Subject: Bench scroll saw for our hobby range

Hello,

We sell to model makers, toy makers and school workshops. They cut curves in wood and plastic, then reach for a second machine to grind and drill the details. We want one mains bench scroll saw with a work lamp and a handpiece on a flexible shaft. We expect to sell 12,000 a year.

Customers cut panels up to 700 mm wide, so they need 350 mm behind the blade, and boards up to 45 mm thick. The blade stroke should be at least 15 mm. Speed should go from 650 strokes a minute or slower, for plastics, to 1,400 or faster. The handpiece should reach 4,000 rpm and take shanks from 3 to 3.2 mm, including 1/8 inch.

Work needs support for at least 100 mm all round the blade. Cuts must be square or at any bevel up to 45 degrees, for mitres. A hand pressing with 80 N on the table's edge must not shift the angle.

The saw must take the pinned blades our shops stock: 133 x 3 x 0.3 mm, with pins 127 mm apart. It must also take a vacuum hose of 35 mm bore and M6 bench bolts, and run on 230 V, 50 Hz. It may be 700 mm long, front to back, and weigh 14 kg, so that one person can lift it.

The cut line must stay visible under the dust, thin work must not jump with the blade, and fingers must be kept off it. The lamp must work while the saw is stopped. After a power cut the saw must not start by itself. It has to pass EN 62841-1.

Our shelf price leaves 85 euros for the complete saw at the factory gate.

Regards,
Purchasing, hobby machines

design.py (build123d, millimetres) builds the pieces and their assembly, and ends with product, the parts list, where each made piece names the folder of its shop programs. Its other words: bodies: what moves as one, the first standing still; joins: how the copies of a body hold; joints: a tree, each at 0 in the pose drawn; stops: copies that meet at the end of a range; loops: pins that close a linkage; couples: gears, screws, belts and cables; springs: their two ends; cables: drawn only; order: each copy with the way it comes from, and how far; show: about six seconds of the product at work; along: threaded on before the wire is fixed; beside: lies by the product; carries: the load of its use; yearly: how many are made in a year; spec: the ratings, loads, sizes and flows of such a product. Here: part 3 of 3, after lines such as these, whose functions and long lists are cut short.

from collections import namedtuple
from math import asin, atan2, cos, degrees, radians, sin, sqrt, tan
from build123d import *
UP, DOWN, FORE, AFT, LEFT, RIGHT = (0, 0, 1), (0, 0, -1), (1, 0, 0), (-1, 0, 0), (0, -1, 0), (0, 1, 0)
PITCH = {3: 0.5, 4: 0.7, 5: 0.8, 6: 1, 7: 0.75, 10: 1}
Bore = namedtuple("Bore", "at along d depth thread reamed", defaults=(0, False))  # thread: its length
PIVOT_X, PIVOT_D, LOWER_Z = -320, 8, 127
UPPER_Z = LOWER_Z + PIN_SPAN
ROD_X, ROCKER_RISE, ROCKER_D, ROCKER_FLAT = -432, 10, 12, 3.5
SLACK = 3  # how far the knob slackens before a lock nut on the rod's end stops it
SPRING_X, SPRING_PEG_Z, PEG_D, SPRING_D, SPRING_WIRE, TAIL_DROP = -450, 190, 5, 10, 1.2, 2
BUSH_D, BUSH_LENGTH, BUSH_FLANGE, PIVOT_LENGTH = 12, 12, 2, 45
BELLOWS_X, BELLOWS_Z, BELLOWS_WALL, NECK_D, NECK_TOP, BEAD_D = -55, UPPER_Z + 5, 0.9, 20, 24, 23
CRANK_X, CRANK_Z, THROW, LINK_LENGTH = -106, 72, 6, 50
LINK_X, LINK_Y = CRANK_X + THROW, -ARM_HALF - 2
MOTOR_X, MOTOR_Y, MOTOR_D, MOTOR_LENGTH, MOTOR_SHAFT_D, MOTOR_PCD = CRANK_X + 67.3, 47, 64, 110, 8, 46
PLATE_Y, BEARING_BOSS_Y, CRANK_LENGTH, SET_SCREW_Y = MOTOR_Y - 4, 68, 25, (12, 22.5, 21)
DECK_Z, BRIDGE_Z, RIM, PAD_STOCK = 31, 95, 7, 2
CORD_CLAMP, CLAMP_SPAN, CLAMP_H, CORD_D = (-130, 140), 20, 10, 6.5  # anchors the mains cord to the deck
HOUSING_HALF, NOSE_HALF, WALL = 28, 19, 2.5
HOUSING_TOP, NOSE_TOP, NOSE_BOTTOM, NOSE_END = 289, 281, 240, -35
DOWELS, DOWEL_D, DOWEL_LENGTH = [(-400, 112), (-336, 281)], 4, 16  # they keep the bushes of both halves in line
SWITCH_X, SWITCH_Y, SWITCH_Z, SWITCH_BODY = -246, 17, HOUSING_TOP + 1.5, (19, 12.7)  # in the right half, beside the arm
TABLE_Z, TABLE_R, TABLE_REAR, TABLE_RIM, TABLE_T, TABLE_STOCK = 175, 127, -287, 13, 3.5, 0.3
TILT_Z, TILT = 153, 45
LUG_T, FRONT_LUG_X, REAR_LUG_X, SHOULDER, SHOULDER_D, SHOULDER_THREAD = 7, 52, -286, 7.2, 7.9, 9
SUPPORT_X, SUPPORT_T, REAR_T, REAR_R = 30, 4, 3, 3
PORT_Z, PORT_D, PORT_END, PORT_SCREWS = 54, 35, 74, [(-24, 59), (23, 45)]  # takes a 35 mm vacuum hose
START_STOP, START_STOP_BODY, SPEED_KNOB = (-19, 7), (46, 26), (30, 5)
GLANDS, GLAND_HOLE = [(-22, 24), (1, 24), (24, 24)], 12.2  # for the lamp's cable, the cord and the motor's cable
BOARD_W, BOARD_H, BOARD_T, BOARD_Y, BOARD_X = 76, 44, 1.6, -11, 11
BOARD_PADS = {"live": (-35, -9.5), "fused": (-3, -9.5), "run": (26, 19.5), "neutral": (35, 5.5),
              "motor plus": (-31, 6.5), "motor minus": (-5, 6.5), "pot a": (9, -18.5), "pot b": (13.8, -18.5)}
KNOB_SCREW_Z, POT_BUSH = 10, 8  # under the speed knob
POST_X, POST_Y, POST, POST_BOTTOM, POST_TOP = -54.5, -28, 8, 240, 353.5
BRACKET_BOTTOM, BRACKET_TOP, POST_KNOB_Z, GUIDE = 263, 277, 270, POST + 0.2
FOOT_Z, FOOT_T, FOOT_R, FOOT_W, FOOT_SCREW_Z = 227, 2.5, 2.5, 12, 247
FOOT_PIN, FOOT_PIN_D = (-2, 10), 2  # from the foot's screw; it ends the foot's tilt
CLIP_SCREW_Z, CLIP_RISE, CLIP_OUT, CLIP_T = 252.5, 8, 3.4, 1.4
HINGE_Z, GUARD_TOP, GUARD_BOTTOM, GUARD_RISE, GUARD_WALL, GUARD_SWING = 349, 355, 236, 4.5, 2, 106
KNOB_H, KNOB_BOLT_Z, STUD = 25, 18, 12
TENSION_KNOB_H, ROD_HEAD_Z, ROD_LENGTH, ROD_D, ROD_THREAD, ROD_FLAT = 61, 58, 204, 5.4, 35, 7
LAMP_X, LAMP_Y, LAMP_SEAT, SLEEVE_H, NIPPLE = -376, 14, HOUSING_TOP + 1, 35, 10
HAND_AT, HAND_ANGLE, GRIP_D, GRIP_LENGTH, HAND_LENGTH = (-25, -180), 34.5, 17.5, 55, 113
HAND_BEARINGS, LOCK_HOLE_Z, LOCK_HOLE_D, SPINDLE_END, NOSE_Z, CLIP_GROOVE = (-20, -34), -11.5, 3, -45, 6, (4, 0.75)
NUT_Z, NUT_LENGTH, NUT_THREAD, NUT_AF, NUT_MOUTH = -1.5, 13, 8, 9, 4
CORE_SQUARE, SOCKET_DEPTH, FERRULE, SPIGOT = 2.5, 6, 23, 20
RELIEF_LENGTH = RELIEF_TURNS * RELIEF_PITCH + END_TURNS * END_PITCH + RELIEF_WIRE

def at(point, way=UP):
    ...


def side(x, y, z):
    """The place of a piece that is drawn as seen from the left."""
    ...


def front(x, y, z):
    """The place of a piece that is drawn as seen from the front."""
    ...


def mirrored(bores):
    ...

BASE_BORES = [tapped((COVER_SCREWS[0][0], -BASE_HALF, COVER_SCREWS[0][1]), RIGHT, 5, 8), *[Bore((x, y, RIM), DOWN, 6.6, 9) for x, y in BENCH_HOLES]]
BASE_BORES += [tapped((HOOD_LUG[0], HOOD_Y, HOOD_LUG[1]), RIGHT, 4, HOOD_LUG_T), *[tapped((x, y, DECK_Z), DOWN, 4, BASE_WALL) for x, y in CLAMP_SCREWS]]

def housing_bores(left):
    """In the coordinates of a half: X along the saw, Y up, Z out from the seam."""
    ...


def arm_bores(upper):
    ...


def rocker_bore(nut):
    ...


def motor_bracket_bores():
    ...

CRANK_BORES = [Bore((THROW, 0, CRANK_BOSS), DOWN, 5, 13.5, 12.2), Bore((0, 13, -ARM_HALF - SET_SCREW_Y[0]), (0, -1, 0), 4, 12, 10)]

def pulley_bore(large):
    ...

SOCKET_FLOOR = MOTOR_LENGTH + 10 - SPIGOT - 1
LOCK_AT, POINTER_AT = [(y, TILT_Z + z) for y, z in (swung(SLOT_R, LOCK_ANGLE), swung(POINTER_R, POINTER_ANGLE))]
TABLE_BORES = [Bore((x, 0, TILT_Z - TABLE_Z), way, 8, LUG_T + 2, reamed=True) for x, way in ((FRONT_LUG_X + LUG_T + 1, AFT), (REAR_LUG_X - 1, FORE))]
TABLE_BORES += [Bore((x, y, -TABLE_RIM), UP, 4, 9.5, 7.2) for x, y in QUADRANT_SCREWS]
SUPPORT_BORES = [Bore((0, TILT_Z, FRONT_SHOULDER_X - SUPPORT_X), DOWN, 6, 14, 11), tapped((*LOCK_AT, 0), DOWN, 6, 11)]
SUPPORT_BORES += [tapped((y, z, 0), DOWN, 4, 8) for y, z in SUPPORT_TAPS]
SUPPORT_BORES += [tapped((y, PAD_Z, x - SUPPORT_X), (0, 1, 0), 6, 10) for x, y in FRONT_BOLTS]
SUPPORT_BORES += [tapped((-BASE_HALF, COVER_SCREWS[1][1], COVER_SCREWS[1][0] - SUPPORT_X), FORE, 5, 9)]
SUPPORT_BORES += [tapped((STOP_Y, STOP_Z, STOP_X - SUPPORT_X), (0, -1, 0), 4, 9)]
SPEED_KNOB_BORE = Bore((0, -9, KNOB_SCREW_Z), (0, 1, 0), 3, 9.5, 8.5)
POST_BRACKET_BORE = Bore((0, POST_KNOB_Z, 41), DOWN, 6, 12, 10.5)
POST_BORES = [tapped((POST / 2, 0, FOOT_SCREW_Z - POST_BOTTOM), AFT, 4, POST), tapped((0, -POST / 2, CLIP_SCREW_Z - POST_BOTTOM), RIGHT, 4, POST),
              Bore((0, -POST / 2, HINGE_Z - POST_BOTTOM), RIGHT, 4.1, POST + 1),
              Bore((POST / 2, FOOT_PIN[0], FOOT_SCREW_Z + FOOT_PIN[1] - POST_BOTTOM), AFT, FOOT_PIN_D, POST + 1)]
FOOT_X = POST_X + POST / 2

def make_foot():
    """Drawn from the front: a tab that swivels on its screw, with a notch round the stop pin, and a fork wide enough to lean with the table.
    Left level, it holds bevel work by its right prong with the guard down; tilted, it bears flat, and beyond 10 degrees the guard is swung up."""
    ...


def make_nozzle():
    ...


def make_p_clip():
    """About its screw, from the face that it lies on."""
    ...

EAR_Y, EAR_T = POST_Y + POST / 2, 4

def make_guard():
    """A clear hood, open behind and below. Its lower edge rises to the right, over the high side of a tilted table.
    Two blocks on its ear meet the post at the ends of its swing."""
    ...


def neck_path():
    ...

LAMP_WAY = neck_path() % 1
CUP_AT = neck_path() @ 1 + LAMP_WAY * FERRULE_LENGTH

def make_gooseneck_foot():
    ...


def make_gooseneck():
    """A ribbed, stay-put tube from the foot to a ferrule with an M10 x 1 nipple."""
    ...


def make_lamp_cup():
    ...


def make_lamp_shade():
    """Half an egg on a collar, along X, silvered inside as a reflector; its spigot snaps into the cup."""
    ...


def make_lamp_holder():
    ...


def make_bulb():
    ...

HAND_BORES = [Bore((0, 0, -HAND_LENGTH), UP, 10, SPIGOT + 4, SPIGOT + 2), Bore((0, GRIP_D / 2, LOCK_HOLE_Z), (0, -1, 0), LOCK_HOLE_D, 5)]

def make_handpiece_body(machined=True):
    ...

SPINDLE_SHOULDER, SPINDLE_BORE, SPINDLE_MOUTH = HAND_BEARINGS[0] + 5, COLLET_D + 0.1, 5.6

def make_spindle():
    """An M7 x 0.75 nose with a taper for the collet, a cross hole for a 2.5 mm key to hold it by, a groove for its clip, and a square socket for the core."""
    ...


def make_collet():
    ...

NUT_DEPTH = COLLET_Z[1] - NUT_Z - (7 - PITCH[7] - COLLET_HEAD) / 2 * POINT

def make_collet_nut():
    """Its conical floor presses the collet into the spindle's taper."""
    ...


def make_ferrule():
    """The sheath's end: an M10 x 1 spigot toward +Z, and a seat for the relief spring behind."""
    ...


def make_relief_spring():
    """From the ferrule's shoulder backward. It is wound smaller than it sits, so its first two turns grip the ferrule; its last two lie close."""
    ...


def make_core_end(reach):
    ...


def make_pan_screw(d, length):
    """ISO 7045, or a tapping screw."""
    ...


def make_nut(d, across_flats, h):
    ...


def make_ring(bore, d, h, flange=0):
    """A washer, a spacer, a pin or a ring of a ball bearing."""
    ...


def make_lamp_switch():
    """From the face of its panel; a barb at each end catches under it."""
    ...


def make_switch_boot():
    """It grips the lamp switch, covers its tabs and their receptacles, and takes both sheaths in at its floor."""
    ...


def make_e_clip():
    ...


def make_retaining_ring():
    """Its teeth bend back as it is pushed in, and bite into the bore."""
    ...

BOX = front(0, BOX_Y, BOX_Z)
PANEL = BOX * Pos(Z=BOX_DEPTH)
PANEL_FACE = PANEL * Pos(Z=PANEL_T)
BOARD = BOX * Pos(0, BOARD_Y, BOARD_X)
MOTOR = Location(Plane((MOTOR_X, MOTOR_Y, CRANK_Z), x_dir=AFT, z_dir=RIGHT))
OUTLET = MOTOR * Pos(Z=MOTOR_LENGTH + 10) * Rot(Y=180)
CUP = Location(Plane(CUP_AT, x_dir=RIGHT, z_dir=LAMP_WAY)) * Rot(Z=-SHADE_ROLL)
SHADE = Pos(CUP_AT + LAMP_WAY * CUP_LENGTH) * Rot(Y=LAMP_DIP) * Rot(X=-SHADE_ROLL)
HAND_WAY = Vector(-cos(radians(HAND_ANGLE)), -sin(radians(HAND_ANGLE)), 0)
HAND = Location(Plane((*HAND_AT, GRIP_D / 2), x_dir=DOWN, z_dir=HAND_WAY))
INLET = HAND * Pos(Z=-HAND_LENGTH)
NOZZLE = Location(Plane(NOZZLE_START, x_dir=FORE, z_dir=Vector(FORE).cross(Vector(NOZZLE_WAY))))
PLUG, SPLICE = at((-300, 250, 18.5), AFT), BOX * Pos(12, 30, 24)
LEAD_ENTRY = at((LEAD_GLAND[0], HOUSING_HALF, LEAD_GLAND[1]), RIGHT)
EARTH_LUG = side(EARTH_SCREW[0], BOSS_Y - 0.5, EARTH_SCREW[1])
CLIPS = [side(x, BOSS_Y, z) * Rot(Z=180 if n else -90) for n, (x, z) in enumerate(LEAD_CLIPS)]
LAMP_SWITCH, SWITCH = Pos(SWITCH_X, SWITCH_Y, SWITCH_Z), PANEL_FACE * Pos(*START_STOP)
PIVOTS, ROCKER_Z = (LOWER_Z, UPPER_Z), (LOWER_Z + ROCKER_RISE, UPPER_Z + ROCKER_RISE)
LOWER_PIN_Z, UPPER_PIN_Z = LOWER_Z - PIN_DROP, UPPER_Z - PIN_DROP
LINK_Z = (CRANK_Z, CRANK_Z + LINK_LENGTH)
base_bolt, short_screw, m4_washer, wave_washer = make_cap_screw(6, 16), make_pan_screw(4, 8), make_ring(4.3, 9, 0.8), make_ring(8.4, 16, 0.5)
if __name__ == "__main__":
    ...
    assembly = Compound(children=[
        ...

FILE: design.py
        front(FOOT_X + FOOT_T - 10, POST_Y + FOOT_PIN[0], FOOT_SCREW_Z + FOOT_PIN[1]) * make_ring(1.2, FOOT_PIN_D, 10),  # Foot pin-1
        front(FOOT_X, 0, 0) * make_foot(),  # Foot-1
        front(FOOT_X + FOOT_T, POST_Y, FOOT_SCREW_Z) * m4_washer,  # Foot washer-1
        front(FOOT_X + FOOT_T + 0.8, POST_Y, FOOT_SCREW_Z) * make_pan_screw(4, 10),  # Foot screw-1
        NOZZLE * make_nozzle(),  # Nozzle-1
        side(POST_X, POST_Y - POST / 2, CLIP_SCREW_Z) * make_p_clip(),  # Nozzle clip-1
        side(POST_X, POST_Y - POST / 2 - CLIP_T, CLIP_SCREW_Z) * short_screw,  # Clip screw-1
        Location() * make_guard(),  # Guard-1
        side(POST_X, POST_Y - POST / 2, HINGE_Z) * m4_washer,  # Guard washer-1
        side(POST_X, POST_Y - POST / 2 - 0.8, HINGE_Z) * make_pan_screw(4, 20),  # Guard screw-1
        at((POST_X, EAR_Y + EAR_T, HINGE_Z), RIGHT) * make_ring(4.3, 9, 0.5),  # Guard spring washer-1
        at((POST_X, EAR_Y + EAR_T + 0.5, HINGE_Z), RIGHT) * make_nut(4, 7, 5),  # Guard nut-1

        LAMP_SWITCH * make_lamp_switch(),  # Lamp switch-1
        LAMP_SWITCH * make_switch_boot(),  # Switch boot-1
        Pos(LAMP_X, LAMP_Y, LAMP_SEAT) * make_gooseneck_foot(),  # Gooseneck foot-1
        Location() * make_gooseneck(),  # Gooseneck-1
        CUP * make_lamp_cup(),  # Lamp cup-1
        CUP * Pos(Z=WALL) * make_lamp_holder(),  # Lamp holder-1
        CUP * Pos(Z=WALL + 11) * make_bulb(),  # Bulb-1
        SHADE * make_lamp_shade(),  # Lamp shade-1

        *[place * make_ferrule() for place in (OUTLET, INLET)],  # Shaft ferrule
        *[place * at((0, 0, -FERRULE), DOWN) * make_relief_spring() for place in (OUTLET, INLET)],  # Relief spring
        OUTLET * make_core_end(SPIGOT + 1 + SOCKET_DEPTH),  # Motor core end-1
        INLET * make_core_end(HAND_LENGTH + SPINDLE_END + SOCKET_DEPTH - 1),  # Hand core end-1
        HAND * make_handpiece_body(),  # Handpiece body-1
        *[HAND * Pos(Z=z) * make_ring(7.1, 11, 5) for z in HAND_BEARINGS],  # Spindle bearing outer
        *[HAND * Pos(Z=z) * make_ring(5, 6.9, 5) for z in HAND_BEARINGS],  # Spindle bearing inner
        HAND * Pos(Z=HAND_BEARINGS[1] + 5) * make_ring(5.1, 6, HAND_BEARINGS[0] - HAND_BEARINGS[1] - 5),  # Bearing spacer-1
        HAND * Pos(Z=SPINDLE_SHOULDER) * make_retaining_ring(),  # Retaining ring-1
        HAND * Pos(Z=HAND_BEARINGS[1] - 0.7) * make_e_clip(),  # Spindle clip-1
        HAND * make_spindle(),  # Spindle-1
        HAND * make_collet(),  # Collet-1
        HAND * Pos(Z=NUT_Z) * make_collet_nut(),  # Collet nut-1
    ])


def copies(name, *numbers):
    return [f"{name}-{n}" for n in numbers or (1,)]


def one(*names):
    return [f"{name}-1" for name in names]


def made(folder, material, finish, **more):
    return {"folder": folder, "material": material, "finish": finish, **more}


def bought(name, finish=None, threads=(), **more):
    """threads: (male, d, pitch, from, to)"""
    listed = [dict(zip(("male", "d", "pitch", "from", "to"), t)) for t in threads]
    return {"bought": name, **({"finish": finish} if finish else {}), **({"threads": listed} if listed else {}), **more}


def threads(bores):
    return [{"male": False, "d": b.d, "pitch": PITCH[b.d], "from": b.at, "to": Vector(b.at) + Vector(b.along) * b.thread} for b in bores if b.thread]


def male(d, start, end):
    return {"male": True, "d": d, "pitch": PITCH[d], "from": (0, 0, start), "to": (0, 0, end)}


def joint(name, kind, on, moves, point, axis, **more):
    return {"name": name, "type": kind, "on": on, "moves": moves, "at": point, "axis": axis, **more}


def put(names, way=UP, travel=40, **more):
    return {"put": names, "from": way, "travel": travel, **more}


def spot(place, *point):
    return tuple((place * Pos(*point)).position)


def cable(d, finish, *points):
    """A point is fast to the frame, or to the body that is named after its coordinates."""
    p = [Vector(*q[:3]) for q in points]
    legs = [(b - a).normalized() for a, b in zip(p, p[1:])]
    ways = [(a + b).normalized() for a, b in zip(legs[:1] + legs, legs + legs[-1:])]
    return {"d": d, "finish": finish, "through": [[q[3] if len(q) > 3 else "frame", q[:3], way] for q, way in zip(points, ways)]}


def tab(x, y):
    """A terminal of the start-stop switch: the mains come in above, where the lamp is tapped too, and go out below; live on the left."""
    return [spot(SWITCH, 12 * x + along, y * (7 + out), -28) for along, out in ((2, 0), (12, 0), (16, 6))]


def lamp_tab(x, y):
    """From a terminal of the lamp switch out of its boot: the supply in front and the lamp behind, live on the left."""
    return [spot(LAMP_SWITCH, 3.5 * x, across, z) for across, z in ((3.5 * y, -18), (3.5 * y, -24), (0, -28), (0, -35))]


def board_pad(name):
    return [spot(BOARD, *BOARD_PADS[name], z) for z in (BOARD_T, 9)]


def through_gland(n):
    return [spot(BOX, *GLANDS[n], z) for z in (16, 8, -24)]


def through_clip(n):
    return [spot(CLIPS[n], x, CLIP_RISE, CLIP_OUT) for x in (6, -6)]


# The earth splice hangs on its three wires, and the ring terminal's serrated washer bites the bare housing.
# Outside the box, the housing and the motor all cores run in sheathed cable, gripped at both ends
CORD_END, SPLICE_END = through_gland(1)[1::-1], [spot(SPLICE, 0, 0, z) for z in (-5, 6)]
TO_MOTOR = [*through_gland(2), (-38, 119, 110), *[spot(MOTOR, 5, MOTOR_D / 2 + 5.5, MOTOR_LENGTH - z) for z in (24, 20)]]
TO_HOUSING = [*through_gland(0), (-100, 68, 110), (-200, 66, 102), (-300, 82, 106), (-358, 90, 120), (-381, 72, 127), *[spot(LEAD_ENTRY, 0, 0, z) for z in (24, -9)]]
TO_SWITCH = [(-400, 13, 134), (-424, 13, 160), *through_clip(0), (-416, 13, 240), (-395, 13, 243), *through_clip(1), (PIVOT_X, 14.5, 240.5), *through_clip(2),
             (SWITCH_X - 12, 15, 245), (SWITCH_X + 1, SWITCH_Y, 249)]
UP_THE_NECK = [(SWITCH_X - 10, SWITCH_Y, 249), (SWITCH_X - 22, 14, 260), *through_clip(4)[::-1], (PIVOT_X, 14.5, 268), *through_clip(3)[::-1], (LAMP_X + 4, LAMP_Y, 270),
               (LAMP_X, LAMP_Y, LAMP_SEAT - 12), (LAMP_X, LAMP_Y, LAMP_SEAT + 10), *[(*neck_path() @ (k / 10), "lamp") for k in range(11)], (*spot(CUP, 0, 0, WALL + 8), "lamp")]
THROUGH_CLAMP = [(CORD_CLAMP[0], CORD_CLAMP[1] + y, DECK_Z + CLAMP_H / 2) for y in (30, 8, -8)]
BROWN, BLUE, EARTH = "brown plastic", "blue plastic", "green and yellow plastic"
WIRES = [
    cable(CORD_D, "black rubber", spot(PLUG, 0, 0, 0), (-270, 250, 14), (-210, 245, 5), (-150, 215, 20), *THROUGH_CLAMP, (-122, 105, 60), (-95, 92, 100), (-60, 90, 111),
          *through_gland(1)[:0:-1]),
    cable(6, "black rubber", *TO_MOTOR[1:]), cable(6, "black rubber", *TO_HOUSING[1:]),
    cable(4, "black plastic", *TO_HOUSING[-2:], *TO_SWITCH, *lamp_tab(1, 1)[:1:-1]), cable(4, "black plastic", *lamp_tab(-1, 1)[2:], *UP_THE_NECK),
    cable(2, BROWN, *CORD_END, *board_pad("live")[::-1]), cable(2, BROWN, *board_pad("fused"), *tab(-1, 1)[::-1]),
    cable(2, BLUE, *CORD_END, *tab(1, 1)[::-1]), cable(2, EARTH, *CORD_END, *SPLICE_END),
    cable(2, BROWN, *tab(-1, -1), *board_pad("run")[::-1]), cable(2, BLUE, *tab(1, -1), *board_pad("neutral")[::-1]),
    cable(2, "red plastic", *board_pad("motor plus"), *TO_MOTOR), cable(2, "black plastic", *board_pad("motor minus"), *TO_MOTOR), cable(2, EARTH, *SPLICE_END[::-1], *TO_MOTOR),
    cable(2, EARTH, *SPLICE_END[::-1], *TO_HOUSING, (-400, 13, 124), spot(EARTH_LUG, 20, 0, 1.8), spot(EARTH_LUG, 8, 0, 1.8)),
    # To the potentiometer's wiper and its clockwise end, so that clockwise is faster
    *[cable(1.2, "white plastic", *board_pad(name), spot(PANEL * Pos(*SPEED_KNOB), x, -22, -10), spot(PANEL * Pos(*SPEED_KNOB), x, -17, -4)) for name, x in (("pot a", 7), ("pot b", 0))],
    *[cable(2, colour, *tab(pole, 1), *TO_HOUSING, *TO_SWITCH, *lamp_tab(1, pole)[::-1]) for pole, colour in ((-1, BROWN), (1, BLUE))],
    *[cable(2, colour, *lamp_tab(-1, pole), *UP_THE_NECK) for pole, colour in ((-1, BROWN), (1, BLUE))],
]

DIE, STEEL, POWDER = "aluminium A380", "steel DC01", "sintered steel"
GREY, BLACK, SLATE = "#555b59 paint", "#202226 plastic", "#33364a plastic"
TENSION_AT, BLADE_TOP = (ROD_X, 0, ROCKER_Z[1]), (0, 0, UPPER_PIN_Z)
MOTOR_NAME = "permanent-magnet DC motor 230 V 120 W 4800 rpm with thermal cut-out, suppression capacitors and flexible-shaft outlet"
LOCKED = " with locking patch"
SWITCH_NAME, POT_NAME = "no-volt-release switch 230 V 6 A, two-pole", "24 mm potentiometer 100k linear 0.5 W 500 V, insulated for mains, 6 mm flatted plastic spindle"
SHAFT_NAME, NECK_NAME, FLANGED = "flexible shaft 3 x 1000, square ends, M10x1 ferrules", "gooseneck 17 x 450, M10x1 ends", "flanged ball bearing F6900-ZZ 10x22x6"

product = {
    "name": "Bench scroll saw with lamp and flexible shaft",
    "yearly": 12000,
    "pieces": {
        "Base": made("base", "cast iron", "#33364a paint", threads=threads(BASE_BORES)),
        "Left housing": made("left_housing", DIE, GREY, threads=threads(housing_bores(True))),
        "Right housing": made("right_housing", DIE, GREY, threads=threads(mirrored(housing_bores(False)))),
        "Pivot bush": made("pivot_bush", "sintered bronze", "bronze"),
        "Pivot cap": made("pivot_cap", "TPE", SLATE),
        "Side cover": made("side_cover", "ABS", "#555b59 plastic"),
        "Lower arm": made("lower_arm", DIE, "#26282e paint", threads=threads(arm_bores(False))),
        "Upper arm": made("upper_arm", DIE, GREY),
        "Blade holder": made("blade_holder", STEEL, "blackened steel"),
        "Tension wedge": made("tension_wedge", POWDER, "steel"),
        "Tension nut": made("tension_nut", POWDER, "steel", threads=threads([rocker_bore(True)])),
        "Tension knob": made("tension_knob", "PA6-GF30", BLACK),
        "Tension rod": made("tension_rod", "cold-heading steel C10C", "zinc steel", threads=[male(6, -ROD_LENGTH, ROD_THREAD - ROD_LENGTH)]),
        "Arm spring": made("arm_spring", "spring steel", "steel"),
        "Bellows": made("bellows", "rubber NR", "black rubber"),
        "Bellows cap": made("bellows_cap", "PP", BLACK),
        "Motor bracket": made("motor_bracket", DIE, "aluminium", threads=threads(motor_bracket_bores())),
        "Crank shaft": made("crank_shaft", "bolt steel 23MnB4", "steel"),
        "Crank": made("crank", POWDER, "steel", threads=threads(CRANK_BORES)),
        "Large pulley": made("large_pulley", POWDER, "steel", threads=threads([pulley_bore(True)])),
        "Small pulley": made("small_pulley", POWDER, "steel", threads=threads([pulley_bore(False)])),
        "Drive hood": made("drive_hood", "ABS", BLACK),
        "Link": made("link", DIE, "aluminium"),
        "Front support": made("front_support", DIE, "#26282e paint", threads=threads(SUPPORT_BORES)),
        "Rear support": made("rear_support", STEEL, "zinc steel"),
        "Table": made("table", DIE, "aluminium", threads=threads(TABLE_BORES)),
        "Table insert": made("table_insert", "ABS", "#7c8284 plastic"),
        "Shoulder screw": made("shoulder_screw", "bolt steel 23MnB4", "zinc steel", threads=[male(6, 0, -SHOULDER_THREAD)]),
        "Quadrant": made("quadrant", STEEL, "zinc steel"),
        "Pointer": made("pointer", STEEL, "zinc steel"),
        "Clamp knob": made("clamp_knob", "PA6", SLATE),
        "Dust port": made("dust_port", "PP", BLACK),
        "Control box": made("control_box", "ABS V0", BLACK),
        "Panel": made("panel", "ABS V0", BLACK),
        "Speed knob": made("speed_knob", "ABS", BLACK, threads=threads([SPEED_KNOB_BORE])),
        "Speed board": made("speed_board", "FR4", "green plastic"),
        "Post bracket": made("post_bracket", DIE, GREY, threads=threads([POST_BRACKET_BORE])),
        "Post": made("post", "mild steel S235", "blackened steel", threads=threads(POST_BORES)),
        "Foot": made("foot", "mild steel S235", "blackened steel"),
        "Nozzle": made("nozzle", "stainless steel 304", "stainless steel"),
        "Guard": made("guard", "PC", "clear"),
        "Lamp cup": made("lamp_cup", "PBT-GF30 V0", BLACK),
        "Lamp shade": made("lamp_shade", "PBT-GF30 V0", BLACK, inside="chrome"),
        "Handpiece body": made("handpiece_body", "PA6-GF30", BLACK, threads=threads(HAND_BORES)),
        "Spindle": made("spindle", "steel C45", "steel", threads=[male(7, NOSE_Z, NUT_Z - 1.5)]),
        "Collet": made("collet", "steel C45", "steel"),
        "Collet nut": made("collet_nut", "free-cutting steel 11SMnPb30", "blackened steel", threads=threads([Bore((0, 0, 0), UP, 7, NUT_DEPTH, NUT_THREAD)])),
        "Relief spring": made("relief_spring", "stainless steel 304", "stainless steel"),
        "Base bolt": bought("ISO4762 M6x16" + LOCKED),
        "Seam screw": bought("ISO7045 M4x12" + LOCKED),
        "Dowel": bought(f"ISO2338 {DOWEL_D}x{DOWEL_LENGTH}"),
        "Lug screw": bought("ISO7045 M3x16"),
        "Pivot pin": bought(f"ISO2338 {PIVOT_D}x{PIVOT_LENGTH}"),
        "Foot pin": bought("spring pin ISO 8752 2 x 10", "blackened steel", material="spring steel"),
        "Holder screw": bought("ISO4762 M4x16", "blackened steel"),
        "Holder nut": bought("ISO10511 M4"),
        "Link screw": bought("ISO4762 M5x16" + LOCKED),
        "Knob bolt": bought(f"ISO4017 M6x{KNOB_BOLT_Z + STUD}"),
        "Set screw": bought("ISO4026 M4x6" + LOCKED),
        "Knob screw": bought("ISO4026 M3x6"),
        "Stop screw": bought("ISO4017 M4x45" + LOCKED),
        "Pivot washer": bought("DIN137 M8"),
        "Arm washer": bought("PTFE thrust washer 8.2 x 16 x 0.5", "white plastic", material="PTFE"),
        "Arm wave spring": bought("light wave spring washer 8.4 x 15, 2 high when free, 30 N", "stainless steel", material="spring steel"),
        "Rod nut": bought("ISO7040 M6"),
        **{f"{name} nut": bought("ISO4032 M6") for name in ("Pivot", "Support")},
        "Clamp washer": bought("ISO7089 M6"),
        "Box screw": bought("ISO7045 M4x12"),
        "Panel screw": bought("TAPPING 2.9x13"),
        "Board screw": bought("TAPPING 2.9x9.5"),
        "Nose screw": bought("ISO7045 M4x30" + LOCKED),
        "Guard screw": bought("ISO7045 M4x20"),
        "Guard spring washer": bought("light wave spring washer 4.3 x 9, 1.1 high when free, 100 N", "stainless steel", material="spring steel"),
        "Guard nut": bought("ISO10511 M4"),
        **{f"{name} screw": bought("ISO7045 M5x12" + LOCKED) for name in ("Cover", "Motor")},
        **{f"{name} screw": bought("ISO7045 M4x8" + LOCKED) for name in ("Hood", "Quadrant", "Pointer", "Port", "Clip", "Lead clip")},
        "Foot screw": bought("ISO7045 M4x10" + LOCKED),
        "Cord clamp screw": bought("ISO7045 M4x16" + LOCKED),
        "Cord clamp": bought("two-part nylon cord clamp for 6 to 7 mm cord", BLACK, material="PA6"),
        "Flag terminal": bought("insulated flag receptacle 6.3 x 0.8", "white plastic", material="brass", grams=1),
        **{f"{name} washer": bought("ISO7089 M4") for name in ("Foot", "Guard")},
        "Earth screw": bought("ISO7045 M4x8"),
        "Earth washer": bought("serrated lock washer DIN 6798 A 4.3", "zinc steel", material="spring steel"),
        "Earth terminal": bought("crimp ring terminal M4", "tin", material="copper"),
        "Earth splice": bought("insulated crimp splice for three wires", "white plastic", material="copper"),
        "Bearing spacer": bought("spacer of brass tube 6 x 0.45, 9 long", "brass", material="brass"),
        "Retaining ring": bought("slit, toothed push-in retaining ring for an 11 mm bore", "blackened steel", material="spring steel", flexible=True),
        "Spindle clip": bought("DIN6799 4"),
        **{f"Link bearing {ring}": bought("BEARING 625") for ring in ("inner", "outer")},
        **{f"Spindle bearing {ring}": bought("BEARING 685") for ring in ("inner", "outer")},
        **{f"Crank bearing {ring}": bought(FLANGED, "steel", material="bearing steel") for ring in ("inner", "outer")},
        "Blade": bought("pinned scroll saw blade 133 x 3 x 0.3, 15 tpi, hardened", "blackened steel", material="spring steel"),
        "Shaft cap": bought("push-on end cap 29 x 14", "black rubber", material="rubber"),
        "Belt": bought("toothed belt 10 T5/260", "black rubber", material="rubber"),
        "Motor": bought(MOTOR_NAME, "black paint", [(False, 10, 1, (0, 0, MOTOR_LENGTH + 10), (0, 0, SOCKET_FLOOR)),
                                                    *((False, 5, 0.8, (0, s * MOTOR_PCD / 2, 0), (0, s * MOTOR_PCD / 2, 9)) for s in (-1, 1))], grams=1800),
        "Motor shaft": bought(MOTOR_NAME, "steel", material="steel"),
        "Start-stop switch": bought(SWITCH_NAME, "#f0932b plastic", material="PA6", grams=45),
        "Start button": bought(SWITCH_NAME, "#3cb521 plastic", material="PA6", grams=2),
        "Stop button": bought(SWITCH_NAME, "#d0204e plastic", material="PA6", grams=2),
        "Potentiometer": bought(POT_NAME, "zinc steel", [(True, POT_BUSH, 0.75, (0, 0, 0), (0, 0, 6.5))], grams=15),
        "Potentiometer spindle": bought(POT_NAME, "black plastic", material="PA6", grams=1),
        "Potentiometer nut": bought("panel nut M8x0.75", "zinc steel", [(False, POT_BUSH, 0.75, (0, 0, 0), (0, 0, 2))], material="steel"),
        "Cable gland": bought("GLAND M12", BLACK),
        "Gland nut": bought("ISO4035 M12x1.5"),
        "Plug": bought("mains plug with earth, 250 V 16 A, moulded on its cord", BLACK, material="PVC"),
        **{f"{name} clip": bought("P-clip 4 mm", "zinc steel", material="steel") for name in ("Nozzle", "Lead")},
        "Lamp switch": bought("snap-in rocker switch 250 V 6 A, two-pole, for a 19 x 13 opening", BLACK, material="PA6", grams=5),
        "Switch boot": bought("insulating boot for a 19 x 13 rocker switch", BLACK, material="PVC"),
        "Gooseneck foot": bought(NECK_NAME, "#2c303a plastic", [(True, 10, 1, (0, 0, 0), (0, 0, -NIPPLE))], grams=25),
        "Gooseneck": bought(NECK_NAME, "#2c303a plastic", [(True, 10, 1, CUP_AT, CUP_AT + LAMP_WAY * 8)], grams=190),
        "Lamp holder": bought("lamp holder E14 250 V 2 A, M10x1 with locking screw", BLACK, [(False, 10, 1, (0, 0, 0), (0, 0, 7)), (False, 14, 2.82, (0, 0, 27), (0, 0, 11))],
                              material="bakelite"),
        "Bulb": bought("bulb E14 230 V 10 W", "clear", [(True, 14, 2.82, (0, 0, 0), (0, 0, 16))], material="glass", grams=9),
        "Shaft ferrule": bought(SHAFT_NAME, "nickel", [(True, 10, 1, (0, 0, 0), (0, 0, SPIGOT))], material="aluminium"),
        "Motor core end": bought(SHAFT_NAME, "steel", material="steel"),
        "Hand core end": bought(SHAFT_NAME, "steel", material="steel"),
    },
    "bodies": {
        "frame": one("Base"),
        "rotor": [*one("Motor shaft", "Small pulley", "Motor core end"), "Set screw-3"],
        "crank": [*one("Crank shaft", "Crank", "Large pulley", "Link screw", "Link bearing inner"), *copies("Set screw", 1, 2),
                  *copies("Crank bearing inner", 1, 2)],
        "link": ["Link-1", *copies("Link bearing outer", 1, 2)],
        "lower arm": [*one("Lower arm", "Pivot pin", "Blade holder", "Holder screw", "Holder nut"), "Link screw-2", "Link bearing inner-2"],
        "upper arm": ["Upper arm-1", "Pivot pin-2", "Blade holder-2", "Holder screw-2", "Holder nut-2"],
        "blade": one("Blade"),
        "tension nut": one("Tension nut"),
        "tension knob": one("Tension knob", "Tension rod", "Rod nut"),
        "tension wedge": one("Tension wedge"),
        "table": [*one("Table", "Table insert", "Quadrant"), *copies("Quadrant screw", 1, 2)],
        "tilt knob": one("Clamp knob", "Knob bolt"),
        "post knob": ["Clamp knob-2", "Knob bolt-2"],
        "foot": one("Foot"),
        "post": one("Post", "Foot pin", "Foot washer", "Foot screw", "Nozzle", "Nozzle clip", "Clip screw", "Guard washer", "Guard screw", "Guard spring washer", "Guard nut"),
        "guard": one("Guard"),
        "lamp": one("Gooseneck", "Lamp cup", "Lamp holder", "Bulb", "Lamp shade"),
        "spindle": [*one("Spindle", "Bearing spacer", "Spindle clip", "Collet", "Hand core end"), *copies("Spindle bearing inner", 1, 2)],
        "collet nut": one("Collet nut"),
        "speed knob": one("Speed knob", "Knob screw", "Potentiometer spindle"),
        "start button": one("Start button"),
        "stop button": one("Stop button"),
    },

    "joins": [
        *[[f"{piece}-{n}", "Left housing-1" if n < 3 else "Right housing-1", "press"] for piece in ("Pivot bush", "Pivot cap") for n in (1, 2, 3, 4)],
        ["Pivot pin-1", "Lower arm-1", "press"], ["Pivot pin-2", "Upper arm-1", "press"], ["Foot pin-1", "Post-1", "press"],
        *[[dowel, "Left housing-1", "press"] for dowel in copies("Dowel", 1, 2)], *[[flag, "Start-stop switch-1", "press"] for flag in copies("Flag terminal", 1, 2, 3, 4)],
        *[[f"{piece}-{n}", f"{seat}-1", "press"] for n in (1, 2) for piece, seat in (
            ("Crank bearing outer", "Motor bracket"), ("Crank bearing inner", "Crank shaft"),
            ("Spindle bearing outer", "Handpiece body"), ("Spindle bearing inner", "Spindle"))],
        *[[f"Clamp knob-{n}", f"Knob bolt-{n}", "overmould"] for n in (1, 2)],
        *[[f"Relief spring-{n}", f"Shaft ferrule-{n}", "press"] for n in (1, 2)],  # the coil grips by its own spring
        ["Tension knob-1", "Tension rod-1", "overmould"], ["Table insert-1", "Table-1", "snap"], ["Lamp shade-1", "Lamp cup-1", "snap"],
        ["Start-stop switch-1", "Panel-1", "snap"], ["Lamp switch-1", "Right housing-1", "snap"], ["Switch boot-1", "Lamp switch-1", "press"],
        ["Nozzle clip-1", "Nozzle-1", "clamp"], ["Bellows cap-1", "Bellows-1", "press"], ["Shaft cap-1", "Motor bracket-1", "press"],
        ["Retaining ring-1", "Handpiece body-1", "press"],
        *[[*one(a, b), "glue"] for a, b in (("Gooseneck foot", "Right housing"), ("Shoulder screw", "Front support"))],  # thread-locking adhesive
        ["Shoulder screw-2", "Pivot nut-1", "glue"], *[[f"Link bearing outer-{n}", "Link-1", "glue"] for n in (1, 2)],  # and retaining compound
    ],
    "joints": [
        joint("motor", "hinge", "frame", "rotor", (MOTOR_X, MOTOR_Y, CRANK_Z), RIGHT),
        joint("crank", "hinge", "frame", "crank", (CRANK_X, PLATE_Y, CRANK_Z), RIGHT),
        joint("crank pin", "hinge", "crank", "link", (LINK_X, LINK_Y, CRANK_Z), RIGHT),
        joint("lower pivot", "hinge", "frame", "lower arm", (PIVOT_X, 0, LOWER_Z), RIGHT),
        joint("upper pivot", "hinge", "frame", "upper arm", (PIVOT_X, 0, UPPER_Z), RIGHT),
        joint("blade pin", "hinge", "lower arm", "blade", (0, 0, LOWER_PIN_Z), RIGHT),
        joint("nut rock", "hinge", "lower arm", "tension nut", (ROD_X, 0, ROCKER_Z[0]), RIGHT),
        joint("tension", "screw", "tension nut", "tension knob", TENSION_AT, UP, pitch=PITCH[6], range=[0, 360 * SLACK]),
        joint("knob seat", "hinge", "tension knob", "tension wedge", TENSION_AT, UP),
        joint("tilt lock", "screw", "frame", "tilt knob", (SUPPORT_X, *LOCK_AT), FORE, pitch=PITCH[6], range=[0, 3240], comes_out=True),
        joint("tilt", "hinge", "frame", "table", (0, 0, TILT_Z), FORE, range=[0, TILT], after={"tilt lock": 180}, holds_by=one("Clamp washer", "Quadrant")),
        joint("post lock", "screw", "frame", "post knob", (POST_X, POST_Y, POST_KNOB_Z), LEFT, pitch=PITCH[6], range=[0, 3600], comes_out=True),
        joint("foot", "slide", "frame", "post", (POST_X, POST_Y, POST_KNOB_Z), DOWN, range=[0, FOOT_Z - TABLE_Z], after={"post lock": 180},
              holds_by=["Knob bolt-2", "Post-1"]),
        # The foot's screw is slackened for this move and tightened after it; it has no joint of its own
        joint("foot tilt", "hinge", "post", "foot", (FOOT_X, POST_Y, FOOT_SCREW_Z), FORE, range=[0, TILT], after={"tilt lock": 180, "tilt": TILT, "post lock": 180, "foot": 26},
              holds_by=one("Foot washer", "Foot")),
        # The gooseneck bends any way along its length and stays by its own friction
        joint("lamp", "hinge", "frame", "lamp", (LAMP_X, LAMP_Y, LAMP_SEAT), UP, range=[-90, 90], flexes="Gooseneck-1", holds_by=one("Gooseneck", "Gooseneck foot")),
        joint("guard", "hinge", "post", "guard", (POST_X, EAR_Y, HINGE_Z), LEFT, range=[0, GUARD_SWING], after={"lamp": 30}, holds_by=one("Guard spring washer", "Guard")),
        joint("spindle", "hinge", "frame", "spindle", spot(HAND, 0, 0, HAND_BEARINGS[0]), HAND_WAY),
        joint("collet", "screw", "spindle", "collet nut", spot(HAND, 0, 0, NOSE_Z), HAND_WAY, pitch=PITCH[7], range=[0, 3960], comes_out=True),
        joint("speed", "hinge", "frame", "speed knob", spot(PANEL, *SPEED_KNOB), AFT, range=[-135, 135], holds_by=one("Potentiometer", "Potentiometer spindle")),
        joint("start", "slide", "frame", "start button", spot(PANEL_FACE, *START_STOP), AFT, range=[0, 3]),
        joint("stop", "slide", "frame", "stop button", spot(PANEL_FACE, *START_STOP), AFT, range=[0, 3]),
    ],
    "loops": [
        {"between": ["link", "lower arm"], "at": (LINK_X, LINK_Y, LINK_Z[1]), "axis": RIGHT},
        {"between": ["tension wedge", "upper arm"], "at": TENSION_AT, "axis": RIGHT},
        {"between": ["upper arm", "blade"], "at": BLADE_TOP, "axis": RIGHT, "type": "slot", "along": UP},
    ],
    "couples": [
        {"follows": "crank", "drive": "motor", "between": one("Large pulley", "Small pulley"), "belt": "Belt-1"},
        # The core of the flexible shaft is twisted, not pulled, and turns the spindle once for each turn of the motor
        {"follows": "spindle", "drive": "motor", "ratio": 1, "between": one("Hand core end", "Motor core end"), "cable": True},
    ],
    "stops": [{"joint": name, "at": end, "between": one(a, b)} for name, end, a, b in (
        ("tilt", 0, "Table", "Stop screw"), ("tilt", TILT, "Quadrant", "Knob bolt"), ("foot", 0, "Nozzle clip", "Post bracket"),
        ("foot", FOOT_Z - TABLE_Z, "Foot", "Table insert"), ("foot tilt", 0, "Foot", "Foot pin"), ("foot tilt", TILT, "Foot", "Foot pin"),
        ("guard", 0, "Guard", "Post"), ("guard", GUARD_SWING, "Guard", "Post"), ("tension", 360 * SLACK, "Rod nut", "Tension nut"))],
    "springs": [
        {"copy": "Arm spring-1", "from": ["frame", (SPRING_X, 0, SPRING_PEG_Z + PEG_D / 2)], "to": ["upper arm", (SPRING_X, 0, UPPER_Z - TAIL_DROP)]},
        # The bellows is a pump, held at both ends: the upstroke squeezes it and the downstroke refills it through the nozzle
        {"copy": "Bellows-1", "from": ["upper arm", (BELLOWS_X, 0, BELLOWS_Z)], "to": ["frame", (BELLOWS_X, 0, NOSE_TOP - WALL)]},
    ],
    "cables": [
        # Sheath and core as one: the sheath is fast to the ferrules, and only the core turns with rotor and spindle
        cable(6.5, "black rubber", (*spot(OUTLET, 0, 0, -FERRULE), "rotor"), spot(OUTLET, 0, 0, -FERRULE - RELIEF_LENGTH), (-25, 319, 60), (28, 366, 37), (99, 366, 14),
              (156, 313, 3.3), (175, 247, 3.3), (185, 139, 3.3), (181, 45, 3.3), (167, -25, 5), spot(INLET, 0, 0, -FERRULE - RELIEF_LENGTH),
              (*spot(INLET, 0, 0, -FERRULE), "spindle")),
        # The air hose, 3 mm inside, is stretched over the cap's nipple and over the nozzle
        cable(5, "clear", (BELLOWS_X, 0, BELLOWS_Z + NECK_TOP + 2), (BELLOWS_X, 0, 306), (-70, -6, 330), (-104, -14, 338), (-130, -26, 304), (-112, -34, 270, "post"),
              (*spot(NOZZLE, -6, 0), "post"), (*spot(NOZZLE, 4, 0), "post")),
        *WIRES,
    ],
    # Lamp, switch and leads are fitted and wired in the open right half, the box is wired before it is shut, and the hose goes on last; cables can't be listed here
    "order": [
        {"group": "lamp", "steps": [
            put(one("Gooseneck", "Gooseneck foot")), put(one("Lamp cup"), LAMP_WAY), put(one("Lamp holder"), LAMP_WAY), put(one("Bulb"), LAMP_WAY),
            put(one("Lamp shade"), LAMP_WAY, 70)]},
        {"group": "left half", "steps": [put(one("Left housing")), put([*copies("Pivot bush", 1, 2), *copies("Dowel", 1, 2)], RIGHT), put(copies("Pivot cap", 1, 2), LEFT)]},
        {"group": "right half", "steps": [put(one("Right housing")), put(copies("Pivot bush", 3, 4), LEFT), put(copies("Pivot cap", 3, 4), RIGHT),
                                          put(["@lamp"]), put(one("Lamp switch"), UP, 25), {"put": one("Switch boot"), "path": [(0, 0, -5.7), (-4.3, 0, 0), (0, 0, -5.9), (0, -40, 0)]},
                                          put(["Cable gland-4"], RIGHT), put(["Gland nut-4", "Earth washer-1", *copies("Lead clip", 1, 2, 3, 4, 5)], LEFT),
                                          put(one("Earth terminal"), LEFT), put(["Earth screw-1", *copies("Lead clip screw", 1, 2, 3, 4, 5)], LEFT)]},
        {"group": "lower arm", "steps": [put(one("Lower arm")), put(one("Pivot pin", "Tension nut"), RIGHT), put(one("Blade holder")),
                                         put(one("Holder screw"), DOWN), put(one("Holder nut")), put(one("Arm washer"), LEFT), put(["Arm washer-3"], RIGHT)]},
        {"group": "upper arm", "steps": [put(one("Upper arm")), put(["Pivot pin-2", "Tension wedge-1"], RIGHT), put(one("Bellows"), RIGHT),
                                         put(["Arm washer-2"], LEFT), put(["Arm washer-4"], RIGHT)]},
        {"group": "tension rod", "steps": [put(one("Tension rod")), put(one("Tension knob"))]},
        *[{"group": f"knob {n}", "steps": [put([f"Knob bolt-{n}"]), put([f"Clamp knob-{n}"])]} for n in (1, 2)],
        {"group": "frame", "steps": [
            put(["@left half"]), put(["@lower arm"], RIGHT, 60), put(["@upper arm"], RIGHT, 60), put(["@tension rod"], UP, 200), put(one("Rod nut"), DOWN, 12),
            put(["Arm spring-1", *copies("Arm wave spring", 1, 2)], RIGHT), put(["@right half"], RIGHT, 60),
            put([*copies("Seam screw", 1, 2, 3, 4), "Lug screw-1"], RIGHT), put(one("Post bracket"), LEFT), put(copies("Nose screw", 1, 2), LEFT),
            put(one("Bellows cap"))]},
        {"group": "crank shaft", "steps": [put(one("Crank shaft")), put(["Crank bearing outer-2", "Crank bearing inner-2"], LEFT, 70)]},
        # A stepped punch bears on the shaft's head and its bearing's flange, and a tube backs both rings of the other bearing
        {"group": "drive", "steps": [
            put(one("Motor bracket")), put(one("Crank bearing outer", "Crank bearing inner"), LEFT),
            put(["@crank shaft"], RIGHT, 80), put(one("Shaft cap"), RIGHT), put(one("Motor", "Motor shaft"), RIGHT),
            put(copies("Motor screw", 1, 2), LEFT), put(one("Large pulley"), LEFT),
            put(one("Belt"), LEFT), put(one("Small pulley"), LEFT), put(one("Crank"), LEFT), put(copies("Set screw", 1, 2, 3)),
            put(one("Drive hood"), LEFT, 60), put(copies("Hood screw", 1, 2), LEFT)]},
        {"group": "link", "steps": [put(one("Link")), *[put([f"Link bearing outer-{n}", f"Link bearing inner-{n}"], LEFT) for n in (1, 2)]]},
        {"group": "table", "steps": [put(one("Table")), put(one("Table insert")), put(one("Quadrant"), DOWN), put(copies("Quadrant screw", 1, 2), DOWN)]},
        {"group": "panel", "steps": [
            put(one("Panel")), put(one("Start-stop switch", "Start button", "Stop button"), FORE), put(one("Potentiometer", "Potentiometer spindle"), AFT),
            put(one("Potentiometer nut"), FORE), put(one("Speed knob"), FORE), put(one("Knob screw"), DOWN), put(copies("Flag terminal", 1, 2, 3, 4), AFT)]},
        {"group": "box", "steps": [
            put(one("Control box")), put(copies("Cable gland", 1, 2, 3), AFT), put([*copies("Gland nut", 1, 2, 3), "Speed board-1"], FORE, 60),
            put(copies("Board screw", 1, 2, 3, 4), FORE, 60), put(one("Earth splice"), FORE), put(["@panel"], FORE), put(copies("Panel screw", 1, 2, 3, 4), FORE)]},
        {"group": "spindle", "steps": [
            put(one("Spindle")), put(one("Spindle bearing outer", "Spindle bearing inner"), -HAND_WAY), put(one("Bearing spacer"), -HAND_WAY),
            put(["Spindle bearing outer-2", "Spindle bearing inner-2"], -HAND_WAY), put(one("Spindle clip"))]},
        {"group": "handpiece", "steps": [
            put(one("Handpiece body")), put(["@spindle"], HAND_WAY, 60), put(one("Retaining ring", "Collet"), HAND_WAY), put(one("Collet nut"), HAND_WAY),
            put(["Shaft ferrule-2", "Hand core end-1"], -HAND_WAY, 100), put(["Relief spring-2"], -HAND_WAY)]},
        put(one("Base")), put(one("Front support", "Rear support")), put(copies("Base bolt", 5, 6, 11, 12), DOWN), put([*copies("Support nut", 1, 2), "Stop screw-1"], UP, 20),
        put(["@drive"], UP, 140), put(copies("Base bolt", 7, 8, 9, 10), DOWN), put(["Hood screw-3"], LEFT),
        # The link is screwed on before the frame's bolts are tightened, and so lines the frame up with the crank
        {"put": ["@frame"], "path": [(0, 0, 1), (0, -100, 0)]}, {"put": ["@link"], "path": [(0, -0.7, 0), (0, 0, 70)]},
        put(copies("Link screw", 1, 2), LEFT), put(copies("Base bolt", 1, 2, 3, 4), DOWN),
        put(one("Dust port", "Pointer"), FORE), put([*copies("Port screw", 1, 2), "Pointer screw-1"], FORE),
        put(["@box"], FORE, 80), put(copies("Box screw", 1, 2, 3), FORE), put(one("Cord clamp")), put(copies("Cord clamp screw", 1, 2)),
        {"put": ["@table"], "path": [(0.1, 0, 0), (0, -200, 0)]},
        put(copies("Pivot washer", 1, 2), FORE, 15), put(copies("Shoulder screw", 1, 2), FORE, 20), put(one("Pivot nut"), AFT, 7),
        put(one("Clamp washer"), FORE), put(["@knob 1"], FORE),
        {"put": one("Blade"), "path": [(0, 0, -3), (12, 0, 0), (0, 0, 100)]},
        {"put": ["Blade holder-2"], "path": [(0, 0, -3), (-8, 0, 0), (0, -60, 0)]}, put(["Holder screw-2"]), put(["Holder nut-2"], DOWN, 10),
        put(one("Side cover"), LEFT), put(copies("Cover screw", 1, 2), LEFT),
        put(one("Post"), UP, 60), put(one("Foot pin"), FORE, 12), {"put": one("Foot"), "path": [(0, 0, -25), (-30, 0, 0), (0, -80, 0)]},
        put(one("Foot washer"), FORE, 10), put(one("Foot screw"), FORE, 12),
        {"group": "nozzle", "steps": [put(one("Nozzle")), put(one("Nozzle clip"), AFT)]}, put(["@nozzle"], LEFT), put(one("Clip screw"), LEFT), put(["@knob 2"], LEFT),
        {"put": one("Guard"), "path": [(0, 0.2, 0), (100, 0, 0)]}, put(one("Guard washer"), LEFT), put(one("Guard screw"), LEFT),
        put(one("Guard spring washer"), RIGHT, 15), put(one("Guard nut"), RIGHT, 15),
        put(one("Shaft ferrule", "Motor core end"), RIGHT), put(one("Relief spring"), RIGHT), put(["@handpiece"]), put(one("Plug")),
    ],
    "show": [
        {"light": True, "seconds": 0.5},
        {"move": {"post lock": 180}, "seconds": 0.3},
        {"move": {"foot": 30}, "seconds": 0.6},
        {"move": {"post lock": 0}, "seconds": 0.3},
        {"move": {"start": 3}, "seconds": 0.2},
        {"move": {"start": 0, "speed": 100}, "seconds": 0.4},
        {"move": {"motor": 5400}, "seconds": 3, "steady": True},
    ],
    "carries": [{"on": one("Table"), "newtons": 100}],
    "beside": one("Plug", "Handpiece body"),
    "spec": {"volts": 230, "watts": 120, "size": [630, None, None], "grams": 12000,
             "work": [{"drive": "motor", "by": "motor", "out": "crank", "travel": 120, "newtons": 260, "rated": 160}],  # 30 N at the blade
             "loads": [{"on": "Blade holder-2", "newtons": 100, "way": DOWN, "at": BLADE_TOP}],  # the blade's tension
             "flows": [{"of": "air", "in": (SUPPORT_X - 6, 0, PORT_Z), "out": (PORT_END - 2, 0, PORT_Z), "bore": 28}]},
}
